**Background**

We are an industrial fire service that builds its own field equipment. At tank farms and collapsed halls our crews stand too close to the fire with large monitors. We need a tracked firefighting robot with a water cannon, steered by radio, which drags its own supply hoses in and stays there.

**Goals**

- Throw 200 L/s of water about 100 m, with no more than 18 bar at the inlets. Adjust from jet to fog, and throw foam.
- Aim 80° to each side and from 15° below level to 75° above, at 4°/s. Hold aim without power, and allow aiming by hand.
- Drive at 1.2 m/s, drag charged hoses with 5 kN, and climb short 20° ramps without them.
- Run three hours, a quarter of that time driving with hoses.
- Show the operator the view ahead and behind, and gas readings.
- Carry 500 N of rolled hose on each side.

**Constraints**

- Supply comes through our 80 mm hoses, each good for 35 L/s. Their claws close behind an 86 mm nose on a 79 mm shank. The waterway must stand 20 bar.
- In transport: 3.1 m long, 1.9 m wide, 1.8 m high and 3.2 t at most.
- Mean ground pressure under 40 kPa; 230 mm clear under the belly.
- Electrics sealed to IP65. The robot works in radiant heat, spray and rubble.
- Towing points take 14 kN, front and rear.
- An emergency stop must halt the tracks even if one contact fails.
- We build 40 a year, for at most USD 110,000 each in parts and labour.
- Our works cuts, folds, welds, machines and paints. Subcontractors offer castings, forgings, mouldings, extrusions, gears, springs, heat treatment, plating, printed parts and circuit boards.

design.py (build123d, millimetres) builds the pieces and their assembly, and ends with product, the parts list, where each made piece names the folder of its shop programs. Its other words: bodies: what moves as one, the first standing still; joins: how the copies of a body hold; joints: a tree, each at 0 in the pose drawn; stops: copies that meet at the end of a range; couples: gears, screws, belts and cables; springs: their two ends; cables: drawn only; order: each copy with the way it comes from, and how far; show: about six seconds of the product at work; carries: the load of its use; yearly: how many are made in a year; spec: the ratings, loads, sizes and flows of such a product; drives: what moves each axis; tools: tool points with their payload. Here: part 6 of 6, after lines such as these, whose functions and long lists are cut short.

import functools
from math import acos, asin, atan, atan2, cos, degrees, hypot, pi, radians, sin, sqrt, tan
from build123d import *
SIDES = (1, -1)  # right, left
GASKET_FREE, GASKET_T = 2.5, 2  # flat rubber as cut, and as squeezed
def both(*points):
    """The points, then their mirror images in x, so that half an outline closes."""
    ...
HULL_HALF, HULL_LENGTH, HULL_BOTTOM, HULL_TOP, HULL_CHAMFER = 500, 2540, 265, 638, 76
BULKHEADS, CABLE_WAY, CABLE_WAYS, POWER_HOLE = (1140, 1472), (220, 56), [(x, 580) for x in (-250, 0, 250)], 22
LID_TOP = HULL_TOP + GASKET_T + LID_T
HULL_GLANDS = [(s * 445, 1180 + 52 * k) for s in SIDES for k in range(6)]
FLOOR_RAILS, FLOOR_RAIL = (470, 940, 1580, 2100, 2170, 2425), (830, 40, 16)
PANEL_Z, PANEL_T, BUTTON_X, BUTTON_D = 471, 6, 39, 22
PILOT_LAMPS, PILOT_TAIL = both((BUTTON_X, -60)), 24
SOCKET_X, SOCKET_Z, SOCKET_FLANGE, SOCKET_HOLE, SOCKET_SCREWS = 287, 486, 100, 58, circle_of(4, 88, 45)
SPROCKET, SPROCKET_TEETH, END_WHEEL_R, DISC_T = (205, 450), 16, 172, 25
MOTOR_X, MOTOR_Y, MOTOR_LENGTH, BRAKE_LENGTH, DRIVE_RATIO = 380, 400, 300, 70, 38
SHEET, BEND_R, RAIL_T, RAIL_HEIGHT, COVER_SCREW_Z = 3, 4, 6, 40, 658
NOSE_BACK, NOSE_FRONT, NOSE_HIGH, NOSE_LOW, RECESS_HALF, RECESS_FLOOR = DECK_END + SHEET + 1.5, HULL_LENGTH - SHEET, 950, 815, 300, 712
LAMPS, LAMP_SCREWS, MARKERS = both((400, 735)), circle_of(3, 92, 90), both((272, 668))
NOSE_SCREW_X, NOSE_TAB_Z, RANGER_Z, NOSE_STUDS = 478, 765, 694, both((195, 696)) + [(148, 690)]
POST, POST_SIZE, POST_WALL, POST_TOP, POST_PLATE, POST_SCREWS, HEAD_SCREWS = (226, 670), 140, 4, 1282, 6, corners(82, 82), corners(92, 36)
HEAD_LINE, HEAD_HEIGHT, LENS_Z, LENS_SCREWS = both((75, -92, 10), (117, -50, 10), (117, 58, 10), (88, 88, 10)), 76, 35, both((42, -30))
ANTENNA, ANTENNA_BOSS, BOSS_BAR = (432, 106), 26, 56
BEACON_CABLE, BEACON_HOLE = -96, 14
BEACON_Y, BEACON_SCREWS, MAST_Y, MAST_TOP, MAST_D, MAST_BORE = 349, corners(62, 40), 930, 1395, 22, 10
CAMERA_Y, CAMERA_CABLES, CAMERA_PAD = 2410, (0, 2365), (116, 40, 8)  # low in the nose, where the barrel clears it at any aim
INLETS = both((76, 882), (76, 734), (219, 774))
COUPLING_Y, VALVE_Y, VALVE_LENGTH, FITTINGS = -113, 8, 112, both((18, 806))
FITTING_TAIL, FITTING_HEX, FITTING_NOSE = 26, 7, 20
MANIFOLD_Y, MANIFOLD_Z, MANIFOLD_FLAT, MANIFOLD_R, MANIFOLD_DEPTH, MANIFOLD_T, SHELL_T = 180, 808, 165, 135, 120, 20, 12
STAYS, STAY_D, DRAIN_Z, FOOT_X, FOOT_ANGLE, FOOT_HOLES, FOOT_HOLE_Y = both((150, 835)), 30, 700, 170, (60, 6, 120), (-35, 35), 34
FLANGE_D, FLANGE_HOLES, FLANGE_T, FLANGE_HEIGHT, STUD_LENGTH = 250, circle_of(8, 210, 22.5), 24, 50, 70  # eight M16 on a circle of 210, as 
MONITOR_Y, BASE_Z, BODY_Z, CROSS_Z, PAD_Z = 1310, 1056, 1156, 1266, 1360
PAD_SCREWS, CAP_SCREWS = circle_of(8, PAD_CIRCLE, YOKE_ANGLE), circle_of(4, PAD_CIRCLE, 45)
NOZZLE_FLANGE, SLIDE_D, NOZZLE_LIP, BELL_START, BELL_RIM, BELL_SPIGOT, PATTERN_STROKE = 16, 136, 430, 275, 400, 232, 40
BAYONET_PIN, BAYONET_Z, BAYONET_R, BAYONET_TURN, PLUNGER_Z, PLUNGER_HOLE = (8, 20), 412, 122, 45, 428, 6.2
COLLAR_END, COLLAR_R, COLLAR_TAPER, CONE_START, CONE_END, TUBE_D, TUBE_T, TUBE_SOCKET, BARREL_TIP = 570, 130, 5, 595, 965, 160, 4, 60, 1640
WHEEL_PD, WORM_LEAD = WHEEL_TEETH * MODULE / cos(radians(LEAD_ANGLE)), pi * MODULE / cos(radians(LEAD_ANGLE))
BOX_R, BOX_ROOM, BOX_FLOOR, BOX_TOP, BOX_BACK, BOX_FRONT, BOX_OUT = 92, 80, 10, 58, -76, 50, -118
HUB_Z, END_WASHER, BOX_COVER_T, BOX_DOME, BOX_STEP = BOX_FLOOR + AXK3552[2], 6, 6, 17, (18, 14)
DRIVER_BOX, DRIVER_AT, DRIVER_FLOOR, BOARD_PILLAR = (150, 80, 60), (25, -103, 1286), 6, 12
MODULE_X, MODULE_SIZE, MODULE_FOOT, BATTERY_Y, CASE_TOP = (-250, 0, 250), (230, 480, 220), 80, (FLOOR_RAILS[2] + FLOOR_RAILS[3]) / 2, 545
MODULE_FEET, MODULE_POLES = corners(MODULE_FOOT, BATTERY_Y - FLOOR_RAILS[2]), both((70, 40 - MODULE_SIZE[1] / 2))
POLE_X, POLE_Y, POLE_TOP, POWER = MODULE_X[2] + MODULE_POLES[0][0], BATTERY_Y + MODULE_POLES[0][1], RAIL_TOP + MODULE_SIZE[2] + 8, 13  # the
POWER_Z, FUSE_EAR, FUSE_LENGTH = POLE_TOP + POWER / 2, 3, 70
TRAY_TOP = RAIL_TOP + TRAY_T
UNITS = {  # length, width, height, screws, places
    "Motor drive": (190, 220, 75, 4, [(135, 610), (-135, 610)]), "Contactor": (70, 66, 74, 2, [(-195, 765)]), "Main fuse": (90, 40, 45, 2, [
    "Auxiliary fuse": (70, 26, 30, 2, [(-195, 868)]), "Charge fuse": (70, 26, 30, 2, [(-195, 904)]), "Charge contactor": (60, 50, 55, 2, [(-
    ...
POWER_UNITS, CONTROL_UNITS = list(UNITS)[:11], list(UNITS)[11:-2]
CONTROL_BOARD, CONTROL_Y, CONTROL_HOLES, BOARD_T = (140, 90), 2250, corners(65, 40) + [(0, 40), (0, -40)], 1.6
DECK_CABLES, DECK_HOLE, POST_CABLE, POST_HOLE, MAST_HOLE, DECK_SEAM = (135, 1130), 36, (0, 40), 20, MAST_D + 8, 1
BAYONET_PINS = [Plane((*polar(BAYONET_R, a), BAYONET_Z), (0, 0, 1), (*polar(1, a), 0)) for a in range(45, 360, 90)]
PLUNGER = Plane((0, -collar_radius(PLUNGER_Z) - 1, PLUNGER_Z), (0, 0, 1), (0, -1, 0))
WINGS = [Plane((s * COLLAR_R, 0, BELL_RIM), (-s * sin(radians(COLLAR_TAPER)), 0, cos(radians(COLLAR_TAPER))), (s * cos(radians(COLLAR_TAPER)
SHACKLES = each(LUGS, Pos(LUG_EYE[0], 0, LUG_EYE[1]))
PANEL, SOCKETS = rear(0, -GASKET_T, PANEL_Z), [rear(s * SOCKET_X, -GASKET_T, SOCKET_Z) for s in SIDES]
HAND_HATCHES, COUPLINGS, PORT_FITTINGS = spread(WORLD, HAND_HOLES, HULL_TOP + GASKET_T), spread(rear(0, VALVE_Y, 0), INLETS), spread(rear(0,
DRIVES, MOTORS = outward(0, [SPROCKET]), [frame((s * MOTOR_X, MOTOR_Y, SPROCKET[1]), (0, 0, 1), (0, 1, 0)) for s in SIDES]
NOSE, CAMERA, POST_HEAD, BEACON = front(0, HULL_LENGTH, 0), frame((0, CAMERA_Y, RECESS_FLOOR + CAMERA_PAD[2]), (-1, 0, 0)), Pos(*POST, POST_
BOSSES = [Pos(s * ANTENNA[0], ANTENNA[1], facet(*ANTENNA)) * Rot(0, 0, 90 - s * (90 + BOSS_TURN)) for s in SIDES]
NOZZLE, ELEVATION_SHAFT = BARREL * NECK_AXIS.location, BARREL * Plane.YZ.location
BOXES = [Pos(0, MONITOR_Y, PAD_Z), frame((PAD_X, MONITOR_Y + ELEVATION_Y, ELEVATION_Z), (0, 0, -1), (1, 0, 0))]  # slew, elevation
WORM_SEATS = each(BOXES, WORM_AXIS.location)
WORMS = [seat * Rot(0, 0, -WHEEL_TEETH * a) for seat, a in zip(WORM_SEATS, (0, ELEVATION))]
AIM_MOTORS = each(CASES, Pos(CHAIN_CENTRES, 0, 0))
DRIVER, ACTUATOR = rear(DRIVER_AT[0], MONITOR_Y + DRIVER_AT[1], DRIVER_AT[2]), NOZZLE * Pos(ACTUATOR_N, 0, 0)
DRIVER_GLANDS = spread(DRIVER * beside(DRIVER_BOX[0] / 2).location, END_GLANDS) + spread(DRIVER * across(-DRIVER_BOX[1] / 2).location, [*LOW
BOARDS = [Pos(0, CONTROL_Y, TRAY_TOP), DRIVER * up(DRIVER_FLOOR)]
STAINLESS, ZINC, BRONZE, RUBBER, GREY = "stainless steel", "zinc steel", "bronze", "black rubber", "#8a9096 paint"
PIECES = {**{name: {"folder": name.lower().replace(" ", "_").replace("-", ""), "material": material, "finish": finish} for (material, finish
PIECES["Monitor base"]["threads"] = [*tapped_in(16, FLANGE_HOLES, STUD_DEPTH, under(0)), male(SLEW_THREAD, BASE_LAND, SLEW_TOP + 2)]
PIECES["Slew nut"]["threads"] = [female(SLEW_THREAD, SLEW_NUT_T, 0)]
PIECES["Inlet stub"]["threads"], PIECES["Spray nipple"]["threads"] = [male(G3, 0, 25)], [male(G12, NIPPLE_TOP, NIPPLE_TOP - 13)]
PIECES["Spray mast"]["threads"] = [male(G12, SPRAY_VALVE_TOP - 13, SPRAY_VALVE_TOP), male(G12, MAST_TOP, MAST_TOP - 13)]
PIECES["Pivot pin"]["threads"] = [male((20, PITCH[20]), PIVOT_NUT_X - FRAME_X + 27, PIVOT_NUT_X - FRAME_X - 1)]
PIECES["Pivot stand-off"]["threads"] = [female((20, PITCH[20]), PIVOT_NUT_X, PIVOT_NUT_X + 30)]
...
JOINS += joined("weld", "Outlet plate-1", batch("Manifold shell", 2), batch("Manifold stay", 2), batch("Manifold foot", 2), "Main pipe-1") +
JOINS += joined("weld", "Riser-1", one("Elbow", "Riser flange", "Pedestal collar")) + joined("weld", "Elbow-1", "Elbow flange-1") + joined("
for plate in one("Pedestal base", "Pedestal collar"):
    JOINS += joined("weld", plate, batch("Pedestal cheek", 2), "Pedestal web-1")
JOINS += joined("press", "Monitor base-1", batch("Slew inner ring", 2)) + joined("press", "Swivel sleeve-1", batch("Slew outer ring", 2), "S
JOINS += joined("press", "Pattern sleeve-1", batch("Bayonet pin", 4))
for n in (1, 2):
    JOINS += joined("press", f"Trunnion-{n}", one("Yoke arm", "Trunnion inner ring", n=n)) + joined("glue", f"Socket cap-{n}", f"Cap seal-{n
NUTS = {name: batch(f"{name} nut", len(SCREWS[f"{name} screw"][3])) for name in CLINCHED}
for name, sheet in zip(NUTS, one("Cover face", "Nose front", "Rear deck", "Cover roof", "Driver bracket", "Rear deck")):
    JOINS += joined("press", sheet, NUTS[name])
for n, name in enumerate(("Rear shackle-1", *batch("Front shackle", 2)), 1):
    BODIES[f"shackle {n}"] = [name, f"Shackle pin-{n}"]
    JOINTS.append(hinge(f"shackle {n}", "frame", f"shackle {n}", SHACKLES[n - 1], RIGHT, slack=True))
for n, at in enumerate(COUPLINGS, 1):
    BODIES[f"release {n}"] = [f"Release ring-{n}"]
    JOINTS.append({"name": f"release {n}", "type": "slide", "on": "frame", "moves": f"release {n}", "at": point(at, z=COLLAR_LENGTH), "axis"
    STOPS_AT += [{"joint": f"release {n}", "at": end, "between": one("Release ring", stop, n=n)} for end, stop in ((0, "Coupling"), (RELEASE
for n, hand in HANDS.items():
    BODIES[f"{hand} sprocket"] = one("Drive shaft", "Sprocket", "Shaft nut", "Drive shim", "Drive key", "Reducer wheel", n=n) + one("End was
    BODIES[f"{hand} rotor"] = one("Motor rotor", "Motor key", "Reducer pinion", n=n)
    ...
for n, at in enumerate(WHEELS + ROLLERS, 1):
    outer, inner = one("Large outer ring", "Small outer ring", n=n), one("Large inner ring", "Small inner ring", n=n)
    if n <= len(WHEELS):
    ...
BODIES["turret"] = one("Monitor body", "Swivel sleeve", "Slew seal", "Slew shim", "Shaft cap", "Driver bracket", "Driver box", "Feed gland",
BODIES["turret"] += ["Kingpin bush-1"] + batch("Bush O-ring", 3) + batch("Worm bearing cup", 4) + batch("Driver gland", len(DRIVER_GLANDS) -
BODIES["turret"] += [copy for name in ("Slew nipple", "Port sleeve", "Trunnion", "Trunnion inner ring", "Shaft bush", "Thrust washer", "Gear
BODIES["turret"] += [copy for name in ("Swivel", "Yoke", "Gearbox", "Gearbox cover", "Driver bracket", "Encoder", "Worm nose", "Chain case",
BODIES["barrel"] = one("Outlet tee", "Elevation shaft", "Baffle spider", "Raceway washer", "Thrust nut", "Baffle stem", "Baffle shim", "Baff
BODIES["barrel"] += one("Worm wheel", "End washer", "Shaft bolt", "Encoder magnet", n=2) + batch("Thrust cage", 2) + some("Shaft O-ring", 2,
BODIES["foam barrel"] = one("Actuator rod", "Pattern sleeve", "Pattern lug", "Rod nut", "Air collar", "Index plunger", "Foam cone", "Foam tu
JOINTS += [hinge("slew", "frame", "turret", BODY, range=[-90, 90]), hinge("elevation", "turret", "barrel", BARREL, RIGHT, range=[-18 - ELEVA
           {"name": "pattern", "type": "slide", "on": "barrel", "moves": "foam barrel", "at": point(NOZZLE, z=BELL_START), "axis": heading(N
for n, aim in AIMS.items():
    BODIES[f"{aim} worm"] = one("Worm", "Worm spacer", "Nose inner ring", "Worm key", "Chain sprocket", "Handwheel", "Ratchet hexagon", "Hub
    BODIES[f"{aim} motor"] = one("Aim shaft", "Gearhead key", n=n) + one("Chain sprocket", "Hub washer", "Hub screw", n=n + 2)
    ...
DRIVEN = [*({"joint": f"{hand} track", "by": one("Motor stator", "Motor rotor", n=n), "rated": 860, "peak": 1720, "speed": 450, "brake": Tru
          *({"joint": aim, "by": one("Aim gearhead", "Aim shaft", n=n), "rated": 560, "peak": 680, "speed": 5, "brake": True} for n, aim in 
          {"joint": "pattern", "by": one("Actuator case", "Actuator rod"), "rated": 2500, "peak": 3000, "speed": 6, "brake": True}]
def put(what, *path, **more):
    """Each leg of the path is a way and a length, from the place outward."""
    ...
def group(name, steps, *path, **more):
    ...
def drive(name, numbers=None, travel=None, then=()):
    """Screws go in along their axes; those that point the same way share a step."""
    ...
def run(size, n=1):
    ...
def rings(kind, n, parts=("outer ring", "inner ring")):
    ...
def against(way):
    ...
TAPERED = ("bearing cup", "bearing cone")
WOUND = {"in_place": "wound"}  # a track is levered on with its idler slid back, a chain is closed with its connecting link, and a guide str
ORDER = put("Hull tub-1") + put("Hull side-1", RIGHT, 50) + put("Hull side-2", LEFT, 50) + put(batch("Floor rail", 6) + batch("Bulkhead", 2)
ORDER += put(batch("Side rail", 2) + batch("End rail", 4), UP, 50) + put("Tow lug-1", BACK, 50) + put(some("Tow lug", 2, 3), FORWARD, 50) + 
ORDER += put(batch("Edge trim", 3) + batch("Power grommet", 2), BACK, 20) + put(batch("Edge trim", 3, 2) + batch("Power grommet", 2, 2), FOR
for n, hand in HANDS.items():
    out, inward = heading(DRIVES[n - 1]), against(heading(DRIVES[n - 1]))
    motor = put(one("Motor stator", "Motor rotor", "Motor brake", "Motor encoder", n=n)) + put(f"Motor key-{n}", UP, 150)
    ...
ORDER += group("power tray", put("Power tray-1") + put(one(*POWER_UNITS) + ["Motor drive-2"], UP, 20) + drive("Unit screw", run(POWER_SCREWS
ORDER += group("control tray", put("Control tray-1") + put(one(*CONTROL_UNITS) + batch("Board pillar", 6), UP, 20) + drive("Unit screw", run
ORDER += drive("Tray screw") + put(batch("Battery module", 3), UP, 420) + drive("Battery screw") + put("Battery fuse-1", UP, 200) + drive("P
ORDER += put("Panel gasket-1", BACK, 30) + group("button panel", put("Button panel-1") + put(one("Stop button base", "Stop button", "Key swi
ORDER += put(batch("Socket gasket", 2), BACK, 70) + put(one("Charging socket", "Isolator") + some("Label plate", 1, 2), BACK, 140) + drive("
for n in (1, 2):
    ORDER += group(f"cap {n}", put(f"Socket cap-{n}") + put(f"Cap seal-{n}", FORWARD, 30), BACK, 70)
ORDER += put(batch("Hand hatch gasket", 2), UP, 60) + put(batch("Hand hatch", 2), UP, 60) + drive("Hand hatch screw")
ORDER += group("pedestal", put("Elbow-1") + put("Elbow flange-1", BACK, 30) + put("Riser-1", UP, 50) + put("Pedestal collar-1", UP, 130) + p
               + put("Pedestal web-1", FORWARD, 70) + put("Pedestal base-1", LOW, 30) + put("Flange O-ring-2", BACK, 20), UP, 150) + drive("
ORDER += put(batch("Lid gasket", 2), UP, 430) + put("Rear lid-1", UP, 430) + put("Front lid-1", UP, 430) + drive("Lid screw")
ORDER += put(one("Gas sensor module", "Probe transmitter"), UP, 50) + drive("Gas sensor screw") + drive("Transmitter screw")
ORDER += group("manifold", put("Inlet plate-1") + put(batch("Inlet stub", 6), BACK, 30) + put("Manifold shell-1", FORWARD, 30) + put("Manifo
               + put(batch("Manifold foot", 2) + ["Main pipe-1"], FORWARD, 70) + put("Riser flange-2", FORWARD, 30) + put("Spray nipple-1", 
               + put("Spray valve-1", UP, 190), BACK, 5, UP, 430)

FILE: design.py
ORDER += drive("Pipe screw", (1, 2, 7, 8), 45.5, (RIGHT, 130, UP, 430)) + drive("Pipe screw", (3, 4, 5, 6), 45.5, (LEFT, 130, UP, 430)) + drive("Manifold screw")
ORDER += put(batch("Hatch gasket", 2), UP, 320) + put(batch("Service hatch", 2), UP, 320) + drive("Hatch screw")
ORDER += group("rear deck", put("Rear deck-1") + put(NUTS["Post"] + NUTS["Door"], LOW, 340) + put("Rack bracket-1", RIGHT, 20) + put("Rack bracket-4", LEFT, 20) + put([*batch("Deck grommet", 2), "Mast grommet-1"], UP, 70), UP, 430) + drive("Deck screw", (1, 2, 5, 6))
ORDER += put("Deck door-1", UP, 30) + drive("Door screw")
ORDER += group("rear cover", put("Cover face-1") + put(NUTS["Inlet panel"], FORWARD, 20) + put("Right cover side-1", RIGHT, 200) + put("Left cover side-1", LEFT, 200) + put("Cover front-1", FORWARD, 20)
               + group("roof", put("Cover roof-1") + put(NUTS["Beacon"], LOW, 60), UP, 80) + put([*batch("Antenna boss", 2), "Beacon grommet-1"], UP, 120) + put("Name plate-1", BACK, 20), UP, 430) + drive("Rear cover screw")
ORDER += group("inlet panel", put("Inlet panel-1") + put(batch("Panel fitting", 2), BACK, 40) + put(batch("Fitting nut", 2), FORWARD, 40) + put(batch("Fitting cap", 2), BACK, 30), BACK, 120) + drive("Inlet panel screw")
for n in run(len(INLETS)):
    ORDER += group(f"coupling {n}", put(f"Coupling spigot-{n}") + put(f"Release ring-{n}", FORWARD, 70) + put(f"Coupling-{n}", FORWARD, 30), BACK, 160)


def worm_gear(n, screws):
    """One gearbox onto its pad. The axis swings freely while the worm is pressed into its front cone."""
    axis, along, seat = heading(BOXES[n - 1]), heading(WORM_SEATS[n - 1]), WORMS[n - 1]
    box = group(f"{AIMS[n]} gearbox", put(f"Gearbox-{n}") + put(rings("Worm", 2 * n - 1, TAPERED), along, 140), axis, 70) + drive("Gearbox screw", run(len(PAD_SCREWS), n))
    bush = group(f"{AIMS[n]} bush", put("Kingpin bush-1" if n == 1 else "Shaft bush-1") + put(f"Bush O-ring-{n}", against(axis), 20), axis, 90)
    steps = bush + box + put("Wheel shim-1", axis, 60) if n == 1 else box + bush + put(one("Thrust washer", "Thrust cage"), axis, 60)
    steps += put(f"Worm wheel-{n}", axis, 60) + put(f"End washer-{n}", axis, 20) + drive("Shaft bolt", [n]) + put(f"Encoder magnet-{n}", axis, 10)
    steps += put(f"Worm-{n}", along, 16 * WORM_LEAD, lead=WORM_LEAD, at=point(seat)) + put(rings("Worm", 2 * n, TAPERED), along, 210) + put(one("Worm spacer", "Worm shim", n=n), along, 200) + put(f"Worm nose-{n}", along, 200) + drive("Worm nose screw", run(3, n))
    steps += put(rings("Nose", n), along, 100) + put(f"Worm cap-{n}", against(along), 20) + put(f"Worm key-{n}", heading(seat, 1, 0, 0), 5, along, 60)
    return steps + put(f"Gearbox cover-{n}", axis, 30) + drive("Gearbox cover screw", screws) + put(f"Axis encoder-{n}", axis, 20) + drive("Encoder screw", run(3, n))


def chain_drive(n):
    """Chain case, gearmotor and handwheel, onto a worm."""
    along, case = heading(WORM_SEATS[n - 1]), AIM_MOTORS[n - 1]
    motor = put(one("Aim gearhead", "Aim motor", "Aim shaft", n=n)) + put(f"Gearhead key-{n}", heading(case, 1, 0, 0), 50)
    steps = group(f"{AIMS[n]} chain case", put(f"Chain case-{n}") + group(f"{AIMS[n]} gearmotor", motor, against(along), 40) + drive("Gearhead screw", run(4, n)), along, 330) + drive("Chain case screw", run(4, n))
    steps += put(some("Chain sprocket", n, n + 2), along, 100) + put(f"Chain-{n}", **WOUND) + put(f"Hub washer-{n + 2}", along, 60) + drive("Hub screw", [n + 2]) + put(f"Chain lid-{n}", along, 60) + drive("Chain lid screw", run(2, n))
    return steps + put(f"Handwheel-{n}", along, 80) + put(f"Ratchet hexagon-{n}", along, 40) + put(f"Hub washer-{n}", along, 20) + drive("Hub screw", [n])


JET, ABOVE = heading(NOZZLE), heading(NOZZLE, 1, 0, 0)
NOZZLE_STEPS = put("Nozzle body-1") + put("Neck O-ring-1", against(JET), 20) + put("Sleeve O-ring-1", JET, 50) + put(batch("Guide band", 2), **WOUND) + put("Baffle spider-1", against(JET), 20) + put("Baffle stem-1", JET, 310) + put("Baffle shim-1", JET, 30) + put("Baffle-1", JET, 30) + drive("Baffle bolt")
BARREL_STEPS = put("Outlet tee-1") + put("Elevation shaft-1", RIGHT, 320) + put("Shaft O-ring-2", RIGHT, 70) + put("Shaft O-ring-3", LEFT, 40) + group("nozzle", NOZZLE_STEPS, JET, 60) + drive("Nozzle screw")
BARREL_STEPS += group("actuator", put("Actuator bracket-1") + put(one("Actuator case", "Actuator rod"), against(JET), 130) + drive("Actuator screw"), JET, 400) + drive("Actuator bracket screw")
PINS = [step for n, pin in enumerate(BAYONET_PINS, 1) for step in put(f"Bayonet pin-{n}", heading(NOZZLE * pin.location), 30)]
BARREL_STEPS += group("pattern sleeve", put("Pattern sleeve-1") + PINS + put("Pattern lug-1", against(JET), 20) + drive("Lug screw"), JET, 200) + put("Rod nut-1", JET, 16, ABOVE, 50)
MONITOR_STEPS = put("Monitor base-1") + put(batch("Flange stud", 8), LOW, 30) + put("Kingpin-1", UP, 130) + put("End washer-3", LOW, 60) + drive("Shaft bolt", [3]) + put("Shaft O-ring-1", UP, 70)
MONITOR_STEPS += group("swivel", put("Swivel sleeve-1") + put("Slew seal-1", LOW, 20) + put(batch("Slew nipple", 2), FORWARD, 30) + put(rings("Slew", 1), UP, 70) + put(rings("Slew", 2), UP, 50) + put("Slew shim-1", UP, 30), UP, 330)
MONITOR_STEPS += group("slew nut", put("Slew nut-1") + put("Nut O-ring-1", UP, 20), UP, 280) + put("Swivel O-ring-1", UP, 260) + put("Flange O-ring-1", LOW, 60)
MONITOR_STEPS += put("Monitor body-1", UP, 280) + drive("Swivel screw") + put(batch("Yoke dowel", 2), RIGHT, 60) + put(batch("Yoke dowel", 2, 2), LEFT, 60)
MONITOR_STEPS += worm_gear(1, range(1, 4))  # before the tee and the yoke stand in the anvil's way
for n, out in enumerate((RIGHT, LEFT), 1):
    MONITOR_STEPS += group(f"port sleeve {n}", put(f"Port sleeve-{n}") + put(f"Port O-ring-{2 * n - 1}", against(out), 20) + put(f"Port O-ring-{2 * n}", out, 20), out, 200)
MONITOR_STEPS += group("barrel", BARREL_STEPS, JET, 200)
for n, out in enumerate((RIGHT, LEFT), 1):
    trunnion = put(f"Trunnion-{n}") + put(rings("Trunnion", n), against(out), 40) + put(f"Port O-ring-{2 * n + 3}", against(out), 20) + put(f"Port O-ring-{2 * n + 4}", out, 20)
    MONITOR_STEPS += group(f"yoke {n}", put(f"Yoke arm-{n}") + group(f"trunnion {n}", trunnion, against(out), 40), out, 220)
MONITOR_STEPS += drive("Yoke screw")
MONITOR_STEPS += group("left bush", put("Shaft bush-2") + put("Bush O-ring-3", RIGHT, 20), LEFT, 60) + put(one("Thrust washer", "Thrust cage", n=2), LEFT, 30) + put("Raceway washer-1", LEFT, 30) + worm_gear(2, range(4, 9)) + chain_drive(2)
MONITOR_STEPS += put("Thrust nut-1", LEFT, 20) + put("Shaft cap-1", LEFT, 40) + drive("Gearbox screw", run(4, 5))
MONITOR_STEPS += chain_drive(1) + group("driver bracket", put("Driver bracket-1") + put(NUTS["Driver box"], FORWARD, 60), UP, 330) + drive("Driver bracket screw") + put("Driver box-1", BACK, 150) + drive("Driver box screw")
MONITOR_STEPS += put(batch("Driver gland", 3), RIGHT, 12, BACK, 100) + put([*batch("Driver gland", 3, 2), "Feed gland-1"], LOW, 12, BACK, 100) + put(batch("Board pillar", 6, 2), BACK, 120) + put("Driver board-1", BACK, 120) + drive("Board screw", run(6, 2))
MONITOR_STEPS += put("Driver gasket-1", BACK, 60) + put("Driver lid-1", BACK, 60) + drive("Driver lid screw")
ORDER += group("monitor", MONITOR_STEPS, UP, 100)
for n, (x, y) in enumerate(FLANGE_HOLES, 1):
    ORDER += put(f"Flange washer-{n}", LOW, 30, [x, -y, 0], 3) + put(f"Flange nut-{n}", LOW, 26, [x, -y, 0], 3)
FOAM_STEPS = put("Foam cone-1") + put("Foam tube-1", JET, 80)
for n, wing in enumerate(WINGS, 1):
    FOAM_STEPS += put(f"Barrel wing-{n}", heading(NOZZLE * wing.location), 30)
FOAM_STEPS = put("Air collar-1") + group("foam tube", FOAM_STEPS + drive("Wing screw", (3, 6)) + drive("Cone screw"), JET, 200) + drive("Wing screw", (1, 2, 4, 5))
ORDER += group("foam barrel", FOAM_STEPS, JET, 200, turn={"at": point(NOZZLE), "axis": JET, "angle": BAYONET_TURN}) + put("Index plunger-1", heading(NOZZLE * PLUNGER.location), 40)
ORDER += put("Spray mast-1", UP, 100) + put("Mast socket-1", UP, 30) + put("Spray nozzle-1", UP, 30)
ORDER += group("camera post", put("Post foot-1") + put("Camera post-1", UP, 20) + put("Post top-1", UP, 20) + put("Post grommet-1", UP, 20) + put(one("Rear camera", "Rear camera glass"), UP, 20) + drive("Rear camera screw") + put("Camera hood-1", UP, 90) + drive("Hood screw"), UP, 100)
ORDER += put(one("Beacon base", "Beacon lamp", "Beacon dome", "Beacon horn", "Rod antenna", "Whip antenna"), UP, 50)
for name in ("Post screw", "Beacon screw"):
    ORDER += drive(name, (1, 4), then=(RIGHT, 50)) + drive(name, (2, 3), then=(LEFT, 50))
ORDER += group("front deck", put("Front deck-1") + put("Deck rail-1", FORWARD, 20) + put("Rack bracket-2", RIGHT, 20) + put("Rack bracket-3", LEFT, 20), UP, 45, FORWARD, 1300) + drive("Deck screw", (3, 4, 7, 8))
ORDER += group("nose", put("Nose floor-1") + put("Right nose shoulder-1", RIGHT, 20) + put("Left nose shoulder-1", LEFT, 20) + put(batch("Nose tab", 2), FORWARD, 20) + put("Camera pad-1", UP, 20) + put("Deck grommet-3", UP, 20), UP, 430) + drive("Nose screw", run(4))
ORDER += put(one("Front camera", "Front camera glass"), UP, 100) + drive("Camera screw")
ORDER += group("nose front", put("Nose front-1") + put(NUTS["Lamp"], BACK, 20) + put(batch("Head lamp", 2) + batch("Lamp glass", 2) + batch("Marker lamp", 2) + batch("Temperature probe", 3), FORWARD, 80) + drive("Lamp screw")
               + put(batch("Marker nut", 2) + batch("Probe nut", 3), BACK, 80) + put("Range sensor-1", BACK, 80) + drive("Range sensor screw"), FORWARD, 140) + drive("Nose screw", run(4, 2))
for n, hand in HANDS.items():
    out = heading(DRIVES[n - 1])
    ORDER += put(f"Track-{n}", **WOUND) + group(f"{hand} side plate", put(f"{hand.title()} side plate-1") + put(f"Plate rim-{n}", against(out), 40), out, 50) + drive("Side plate screw", run(6, n))
    ORDER += group(f"{hand} rack", put(f"Rack wall-{n}") + put(f"Rack floor-{n}", UP, 160), out, 360)
ORDER += drive("Rack screw") + put(batch("Latch keeper", 2), BACK, 30, UP, 60) + put(batch("Rack latch", 2), BACK, 30, UP, 60) + drive("Latch screw") + put("Rear shackle-1", BACK, 100) + put(batch("Front shackle", 2), FORWARD, 160)
for n, at in enumerate(SHACKLES, 1):
    ORDER += put(f"Shackle pin-{n}", heading(at, 0, -1, 0), 66, heading(at), 160)


# Cables


def cable(d, *route, finish=RUBBER, bend=3.4):
    """Straight runs and round bends through the corners; a body's name in the route hands what follows to that body."""
    body, stations = "frame", []
    for item in route:
        if isinstance(item, str):
            body = item
        else:
            stations.append((body, Vector(*item)))
    ways = [(b - a).normalized() for (_, a), (_, b) in zip(stations, stations[1:])]
    through = [(*stations[0], ways[0])]
    for (body, corner), before, after in zip(stations[1:], ways, ways[1:]):
        reach = bend * d * tan(radians(before.get_angle(after)) / 2)
        through += [(body, corner - before * reach, before), (body, corner + after * reach, after)] if reach > 0.5 else []
    return {"d": d, "finish": finish, "through": [[body, [round(v, 1) for v in at], [round(v, 3) for v in way]] for body, at, way in [*through, (*stations[-1], ways[-1])]]}


def plug(name, dx=0, n=1, z=0, dy=0):
    """Down from that height into a socket on top of a unit."""
    x, y = UNITS[name][4][n - 1]
    return [(x + dx, y + dy, z), (x + dx, y + dy, (TRAY_TOP if name in POWER_UNITS + CONTROL_UNITS else LID_TOP) + UNITS[name][2])]


def jumper(d, start, end, z, finish=RUBBER, by=()):
    return cable(d, start[1], *((*at[:2], z) for at in (start[1], *by, end[1])), end[1], finish=finish)


CONTROL_PLUGS = {  # x, y, poles
    "supply": (-63, 0, 8), "stop relay": (-40, -36, 3), "contactor": (-18, -36, 2), "drive bus": (14, -36, 3), "monitor bus": (31, -36, 3), "front camera": (50, -36, 2), "tilt sensor": (63, 12, 4),
    "head lamps": (-54, 36, 2), "beacon": (-40, 36, 2), "spray valve": (-26, 36, 2), "precharge": (-12, 36, 2), "battery bus": (15, 36, 4), "radio": (33, 36, 3), "sensors": (49, 36, 3)}
PLUG_HEIGHT, LANE_Z = 11, 575


def control(name, z=LANE_Z):
    x, y, _ = CONTROL_PLUGS[name]
    return [(x, CONTROL_Y + y, z), (x, CONTROL_Y + y, TRAY_TOP + BOARD_PILLAR + BOARD_T + PLUG_HEIGHT)]


def forward(lane, z=LANE_Z):
    """Through both bulkheads and over the battery."""
    return [(lane, BULKHEADS[0] - 60, z), (lane, FLOOR_RAILS[3] + 50, z)]


def gland(n, z):
    """Down through a hull gland from that height, and forward to the front bay."""
    (x, y), k = HULL_GLANDS[n - 1], (n - 1) % 6
    lane = (170 + 26 * k) * (1 if x > 0 else -1)
    return [(x, y, z), (x, y, LANE_Z), (lane, y, LANE_Z), (lane, FLOOR_RAILS[3] + 30, LANE_Z)]


DRIVER_PLUGS = {"slew motor": (-39, -9, 2), "bus": (-17, -9, 3), "supply": (2, -9, 2), "elevation motor": (22, -9, 2), "elevation encoder": (44, -17, 3), "slew encoder": (44, -2, 3), "actuator": (44, 15, 5)}
PLUG_GLANDS = (3, 4, 6, 5, 0, 1, 2)  # the gland of each plug's cable


def driver(n, reach):
    """From a plug on the driver board out through a gland."""
    at = DRIVER_GLANDS[PLUG_GLANDS[n - 1]]
    return [point(BOARDS[1], *list(DRIVER_PLUGS.values())[n - 1][:2], BOARD_PILLAR + BOARD_T + PLUG_HEIGHT), point(at, z=-18), point(at, z=reach)]


POLE, PLUS, SOCKET_Y = (POLE_Y, POWER_Z), "#d0202a rubber", 70 - GASKET_T
NOSE_LEADS, RANGER_Y = [(x, HULL_LENGTH - 16, z) for x, z in NOSE_STUDS], NOSE_FRONT - 16
BUTTON_Y, PILOT_Y, PILOT_Z = 45 - PANEL_T - GASKET_T, PILOT_TAIL - PANEL_T - GASKET_T, PANEL_Z + PILOT_LAMPS[0][1]
BRAKE_Y, CAMERA_Z, DRAIN_OUT = MOTOR_Y + MOTOR_LENGTH + BRAKE_LENGTH, LID_TOP + 28, LID_TOP + 8

# Electrics
# 76.8 V, 195 A rated and 390 A for seconds: three modules in series, 400 A fuse on the plus pole, 300 A fuse, isolator, contactor, both motor drives (50 mm2).
# Precharge: 47 ohm and its relay lie across the contactor, which the control board closes once the drives report 70 V.
# Charging: socket, charge contactor, 63 A fuse, to behind the isolator. The battery manager closes that contactor only on a charger's pilot, so the open socket is dead.
# Both converters are fed from behind the isolator, through the 20 A fuse. All three service fuses and the contactor lie under the left hatch and the deck's door.
# Each drive: three phases to its 7.5 kW motor, and one cable to the motor's encoder and 24 V brake; the brakes close when the drive loses power or its enable line.
# Towing: 24 V from a recovery vehicle on the charging socket's two small pins opens both brakes, through diodes in their terminal boxes, with the robot dead.
# 24 V, 30 A, from its converter (6 mm2) to the fuse block under the left hatch. Each way limits its current and trips alone, so a burnt lead takes only its own load:
#   monitor 20 A (2.5 mm2; it draws 18 A), head and marker lamps 4 A, front camera 1 A, stop circuit 2 A, battery manager with tilt sensor and charge contactor's coil 2 A,
#   controller 1 A, beacon 1 A, spray valve 1 A. All but the monitor's and the stop circuit's share one cable (1 mm2) to the control board, and stay apart on it.
# Stop: the key switch feeds the safety relay and its contacts. The button's two break contacts each have their own lead and channel, and the relay drops if the two differ or touch.
#   Contact 1 feeds the coils of contactor and precharge relay; contact 2, by its own lead, the enable inputs of both drives; so either alone stops the tracks, and neither leaves the hull.
#   Contact 3 arms the monitor, through a diode and a resistor. The contactor's mirror contact lies in the relay's feedback loop, so a weld bars the next start.
#   The two pilot lamps show the key's supply and the relay's signal output.
# Control board: low-side switches for contactor, precharge, head and marker lamps (42 W), beacon and spray valve; it reads contacts 1 and 3, and the drives report their enable.
#   CAN: motor drives, battery manager, tilt sensor, driver board. Without the tilt sensor's signal the controller takes the steepest slope. Serial: radio.
#   RS-485, through the safety barrier: the gas module on one branch; the probe transmitter, with its three Pt100, and the range sensor on the other.
# Driver board: one H-bridge each for the slew and elevation motors (7.8 A, held to 9.5 A by a shunt) and the pattern actuator (2.1 A); 3.3 V for both encoders.
# 12 V, 10 A, from its converter: network switch, radio, video encoder, safety barrier and rear camera.
# Video: the front camera's stream goes by Ethernet to the network switch, the rear camera's to the video encoder, and from there to the radio.
CABLES = [
    *(cable(POWER, (a + MODULE_POLES[0][0], *POLE), (b + MODULE_POLES[1][0], *POLE), finish=PLUS) for a, b in zip(MODULE_X, MODULE_X[1:])),
    cable(POWER, (POLE_X, POLE_Y - FUSE_LENGTH, POWER_Z), (POLE_X, 1080, POWER_Z), (0, 960, POWER_Z), *plug("Main fuse", 28, z=POWER_Z), finish=PLUS),
    cable(POWER, *plug("Main fuse", -28, z=476)[::-1], (-256, 740, 476), (-256, 440, 476), (-268, 200, 476), (-268, SOCKET_Y, 476), finish=PLUS),
    cable(POWER, (-268, SOCKET_Y, 496), (-268, 200, 496), (-240, 440, 496), (-240, 660, 496), *plug("Contactor", -20, z=496), finish=PLUS),
    jumper(POWER, plug("Contactor", 20), plug("Motor drive", -35, 2), 429, PLUS), jumper(POWER, plug("Motor drive", -15, 2), plug("Motor drive", 15), 455, PLUS, both((-100, 545))),
    cable(POWER, (-POLE_X, *POLE), (-POLE_X, 1080, POWER_Z), (-110, 980, 545), *plug("Motor drive", 10, 2, 545)), jumper(POWER, plug("Motor drive", 30, 2), plug("Motor drive", -30), 435, by=both((-60, 675))),
    *(cable(16, *plug("Motor drive", s * 75, n, 550)[::-1], (s * (MOTOR_X - 45), UNITS["Motor drive"][4][0][1], 550), finish="#e8701a rubber") for n, s in enumerate(SIDES, 1)),
    *(cable(7, *plug("Motor drive", s * 55, n, 405)[::-1], (s * 262, 730, 405), (s * 262, 860, 450), (s * MOTOR_X, 860, 450), (s * MOTOR_X, BRAKE_Y + 36, 450)) for n, s in enumerate(SIDES, 1)),
    cable(9, (268, SOCKET_Y, 496), (268, 860, 496), *plug("Charge contactor", 16, z=496), finish=PLUS), jumper(9, plug("Charge contactor", -16), plug("Charge fuse", 20), 390, PLUS),
    jumper(9, plug("Charge fuse", -20), plug("Contactor"), 410, PLUS), cable(9, (268, SOCKET_Y, 476), (268, 440, 476), *plug("Motor drive", -10, z=476)),

    cable(5, (SOCKET_X, SOCKET_Y, 508), (SOCKET_X, 84, 508), (255, 100, 580), (255, 1000, 580), *forward(-200, 590), *plug("Battery manager", -62, z=590)),
    cable(5, *plug("Charge contactor", z=590)[::-1], *forward(-215, 590), *plug("Battery manager", -72, z=590)),
    *(cable(5, (SOCKET_X + 14 + 4 * s, SOCKET_Y, SOCKET_Z), (SOCKET_X + 14 + 4 * s, 85, SOCKET_Z), (SOCKET_X + 4 * s, 85, 600), (s * 275, 220, 600), (s * 275, BRAKE_Y - 35, 600), (s * MOTOR_X, BRAKE_Y - 35, 600), (s * MOTOR_X, BRAKE_Y - 35, SPROCKET[1] + 82.5)) for s in SIDES),
    jumper(5, plug("Contactor", -8, dy=8), plug("Auxiliary fuse", -20), 394, PLUS), jumper(5, plug("Auxiliary fuse", 20), plug("Converter 24 V", 40, dy=8), 375, PLUS), jumper(5, plug("Motor drive", 35), plug("Converter 24 V", -10), 400),
    jumper(5, plug("Contactor", -8, dy=-8), plug("Precharge resistor", 20), 404, PLUS, [(-190, 722), (-70, 722)]), jumper(5, plug("Contactor", 8, dy=-8), plug("Precharge resistor", -20), 394, PLUS, [(-168, 730), (-115, 730)]),
    cable(5, *plug("Precharge resistor", z=599)[::-1], *forward(-60, 599), *control("precharge", 599)),
    jumper(7, plug("Converter 24 V", -45), plug("Converter 12 V", 30), 386), jumper(5, plug("Motor drive", 70, 2), plug("Motor drive", -70), 399),
    jumper(11, plug("Converter 24 V", 20), plug("Fuse block", 30), 440, by=[(20, 868), (-220, 868)]), cable(10, *plug("Fuse block", 10, z=575)[::-1], *forward(-76), *control("supply")),
    cable(5, (-BUTTON_X - 4, BUTTON_Y, PANEL_Z), (-BUTTON_X - 4, 150, PANEL_Z), (-180, 400, 582), *plug("Fuse block", -30, z=582)),
    *(cable(5, (x, BUTTON_Y, PANEL_Z), (x, 150, PANEL_Z), (lane, 330, 525), *plug("Safety relay", lane + 50, z=525)) for x, lane in ((4 - BUTTON_X, -90), (BUTTON_X - 4, -26), (BUTTON_X + 4, -10))),
    cable(3, (-BUTTON_X, BUTTON_Y, PANEL_Z - 6), (-BUTTON_X, 60, PANEL_Z - 6), (-BUTTON_X, 60, PILOT_Z + 2), (-BUTTON_X, PILOT_Y, PILOT_Z + 2)),
    cable(3, *((s * BUTTON_X, y, PILOT_Z - 2) for s in SIDES for y in (PILOT_Y, 36)[::s])),
    jumper(5, plug("Safety relay", -24), plug("Contactor", 8, dy=0), 420, by=[(-110, 790)]), jumper(5, plug("Safety relay", -8), plug("Motor drive", 50, 2), 412, by=[(-78, 780)]),
    cable(5, *plug("Safety relay", 10, z=595)[::-1], *forward(-40, 595), *control("stop relay", 595)),
    cable(5, *plug("Contactor", 8, z=564, dy=8)[::-1], *forward(-16, 564), *control("contactor", 564)), cable(5, *plug("Motor drive", -55, z=575)[::-1], *forward(8), *control("drive bus")),
    cable(6, *plug("Converter 12 V", -30, z=563, dy=14)[::-1], *forward(72, 563), (72, 2340, 563), *plug("Network switch", 15, z=563)),
    jumper(5, plug("Network switch", 40), plug("Video encoder", -40), 360), jumper(5, plug("Video encoder", -15), plug("Radio", -15), 360), jumper(5, plug("Network switch", -40), plug("Safety barrier", 35), 385),
    *(jumper(5, control(name), end, z) for name, end, z in (("battery bus", plug("Battery manager", 55), 365), ("radio", plug("Radio", -45), 365), ("sensors", plug("Safety barrier", 15), 400))),
    jumper(5, control("tilt sensor"), plug("Tilt sensor"), 350, by=[(80, 2330)]),
    *(cable(5, (x, BATTERY_Y + MODULE_SIZE[1] / 2, 480), (x, 2130, 480), *plug("Battery manager", x / 8 - 10, z=480)) for x in MODULE_X),
    cable(9.5, *plug("Fuse block", -10, z=465)[::-1], (-250, 990, 465), (290, 990, 465), (290, 990, 588), (290, HULL_GLANDS[0][1], 588), (*HULL_GLANDS[0], 588), (*HULL_GLANDS[0], 830), (DECK_CABLES[0] + 6, DECK_CABLES[1] + 4, 830),
          (DECK_CABLES[0] + 6, DECK_CABLES[1] + 4, 1130), (215, 1030, 1150), (110, 1000, 1060), "turret", (38, 1090, 1060), *driver(3, 90)[::-1]),
    cable(6, *control("monitor bus", 600)[::-1], *gland(2, 800)[::-1], (DECK_CABLES[0] - 6, DECK_CABLES[1], 800), (DECK_CABLES[0] - 6, DECK_CABLES[1], 1100), (165, 1040, 1100), (60, 1045, 1030), "turret", (12, 1090, 1050), *driver(2, 100)[::-1], finish="#d8d8d4 rubber"),
    cable(6, "turret", *driver(1, 140), (-150, 1195, 1106), (-181, 1330, 1106), point(AIM_MOTORS[0], 35, 0, -180)),
    cable(6, "turret", *driver(4, 70), (215, 1200, 1176), (240, 1530, 1176), point(AIM_MOTORS[1], 35, 0, -180)),
    cable(5, "turret", *driver(5, 100), (325, 1320, 1290), (325, 1510, 1395), point(BOXES[1], z=BOX_TOP + BOX_DOME + 14)),
    cable(5, "turret", *driver(6, 60), (140, 1190, 1478), (0, MONITOR_Y, 1478), point(BOXES[0], z=BOX_TOP + BOX_DOME + 14)),
    cable(5, "turret", *driver(7, 42), (120, 1215, 1500), (110, 1330, 1600), "barrel", point(ACTUATOR, 70, -100, 110), point(ACTUATOR, 0, -100, 110), point(ACTUATOR, 0, -52, 110)),
    cable(6, point(POST_HEAD, 0, 15, LENS_Z), point(POST_HEAD, *POST_CABLE, LENS_Z), point(POST_HEAD, *POST_CABLE, -100), (*POST, 1050), (*POST, 860), *gland(3, 860), *plug("Video encoder", 10, z=610)),
    *(cable(6, point(at, z=ANTENNA_BOSS - 14), point(at, z=-50), (s * 472, 560, 850), (s * 472, 1290, 850), *gland(n, 850), *plug("Radio", dx, z=510 + 65 * s)) for at, s, n, dx in zip(BOSSES, SIDES, (4, 10), (40, 15))),
    cable(6, point(CAMERA, -5, 15, LENS_Z), (5, CAMERA_CABLES[1], CAMERA["z"] if isinstance(CAMERA, dict) else point(CAMERA, z=LENS_Z)[2]), (5, CAMERA_CABLES[1], CAMERA_Z), (5, 2280, CAMERA_Z), (100, 2100, 690), *gland(5, 730), *control("front camera", 390)),
    cable(6, point(CAMERA, 6, 15, LENS_Z), point(CAMERA, 6, 45, LENS_Z), (-6, CAMERA_CABLES[1], CAMERA_Z), (-6, 2280, CAMERA_Z), (-90, 2200, CAMERA_Z), (-260, 2000, 780), *gland(11, 780), *plug("Network switch", -15, z=450), finish="#2a5caa rubber"),
    cable(6, point(BEACON, -66, 0, 23), point(BEACON, BEACON_CABLE, 0, 23), (BEACON_CABLE, BEACON_Y, 960), (-430, 470, 800), (-430, 1080, 800), *gland(7, 800), (-46, 2240, 490), *control("beacon", 490)),
    cable(6, (74, MAST_Y, 908), (120, MAST_Y, 908), (120, 1030, 890), (-200, 1040, 890), *gland(8, 870), *control("spray valve", 605)),
    cable(6, *plug("Gas sensor module", z=800)[::-1], (160, 600, 880), (160, 1050, 905), (-280, 1060, 905), *gland(9, 905), *plug("Safety barrier", -30, z=590)),
    *(cable(6, (x, FITTING_TAIL - SHEET, z), (x, y, z), (140, y, z), (200, y, 860), (lane, y, 860), *plug("Gas sensor module", lane - 335, z=860), finish="white plastic") for (x, z), y, lane in zip(FITTINGS, (60, 80), (375, 355))),  # tubes for the test gas
    cable(12, (0, MANIFOLD_Y - 52, DRAIN_Z), (0, 95, DRAIN_Z), (0, 45, DRAIN_OUT), (0, 0, DRAIN_OUT), finish=STAINLESS),  # the drain's braided hose
    cable(7, (LAMPS[1][0] + 12, HULL_LENGTH - 70, LAMPS[1][1]), (LAMPS[1][0] + 12, 2000, LAMPS[1][1]), *gland(12, LAMPS[1][1]), *control("head lamps", 470)),
    cable(6, *((s * x, y, z) for s in SIDES for x, y, z in [(LAMPS[0][0] - 20, HULL_LENGTH - 70, LAMPS[0][1]), (LAMPS[0][0] - 20, 2440, LAMPS[0][1]), (330, 2300, 685)][::s])),
    *(cable(4, (x, HULL_LENGTH - 24, z), (x, 2440, z), (x * 1.47, 2440, 712), (x * 1.47, HULL_LENGTH - 70, 712)) for x, z in MARKERS),
    cable(6, *plug("Probe transmitter", 24, z=698)[::-1], (240, 2200, 698), *gland(6, 698), *plug("Safety barrier", -10, z=500)),
    cable(4, (36, RANGER_Y, RANGER_Z - 6), (100, RANGER_Y, RANGER_Z - 6), (130, 2480, 690), *plug("Probe transmitter", -12, z=690)),
    *(cable(3, (x, y, z), *bends, *plug("Probe transmitter", dx, z=z)) for (x, y, z), dx, bends in zip(NOSE_LEADS, (12, -24, 0), ([], [(-195, 2506, 696), (90, 2506, 696)], []))),
    *(cable(1.5, point(at, 0, -3, FITTING_NOSE + 4.5), point(at, 0, -20, FITTING_NOSE + 4.5), point(at, 0, -72, 14), point(at, 0, -72, 2), point(at, 0, -10.4, 2), finish=STAINLESS) for at in PORT_FITTINGS),
    *(cable(2.5, point(at, 0, -6, 35), point(at, 0, -66, 35), point(at, 22, -74, 14), point(at, *SOCKET_SCREWS[3], 9), finish=STAINLESS) for at in SOCKETS)]  # the caps' lanyards
# It throws its 200 L/s with 16 bar at the couplings, of which 11.5 reach the nozzle.
BAR, RECOIL, TOW = 20, 11000, 14000
product = {
    "name": "Tracked firefighting robot with water cannon", "yearly": 40, "pieces": PIECES, "bodies": BODIES, "joins": JOINS, "joints": JOINTS, "stops": STOPS_AT, "couples": COUPLES, "springs": SPRINGS, "drives": DRIVEN,
    "tools": [{"on": "Foam tube-1", "at": point(NOZZLE, z=BARREL_TIP), "payload_kg": 8}],  # the water that the barrel holds, taken at its tip
    "cables": CABLES, "order": ORDER,
    "show": [{"move": {"right track": 270, "left track": 270}, "seconds": 1.5}, {"move": {"slew": -55, "elevation": 35}, "seconds": 1.5}, {"light": True, "move": {"pattern": -PATTERN_STROKE}, "seconds": 0.8},
             {"move": {"slew": 55, "elevation": -20}, "seconds": 1.7}, {"move": {"slew": 0, "elevation": 0, "pattern": 0}, "seconds": 1}],
    "carries": [{"on": [f"Rack floor-{n}"], "newtons": 500} for n in HANDS],  # rolled hoses
    "spec": {"grams": 2500000,
             "volts": 76.8, "run_hours": 3, "ip": 65,  # sealed are the hull and the driver box; the covers only shed water
             "flows": [{"of": "water", "bar": BAR, "in": [INLETS[0][0], COUPLING_Y + 10, INLETS[0][1]], "out": point(NOZZLE, z=BARREL_TIP - 20)}],
             "loads": [{"on": "Nozzle body-1", "newtons": RECOIL, "way": against(JET)}, {"on": "Tow lug-1", "newtons": TOW, "way": BACK}, {"on": "Tow lug-2", "newtons": TOW, "way": FORWARD},
                       *({"in": copy, "bar": BAR} for copy in one("Main pipe", "Monitor body", "Yoke arm", "Outlet tee", "Nozzle body"))]}}
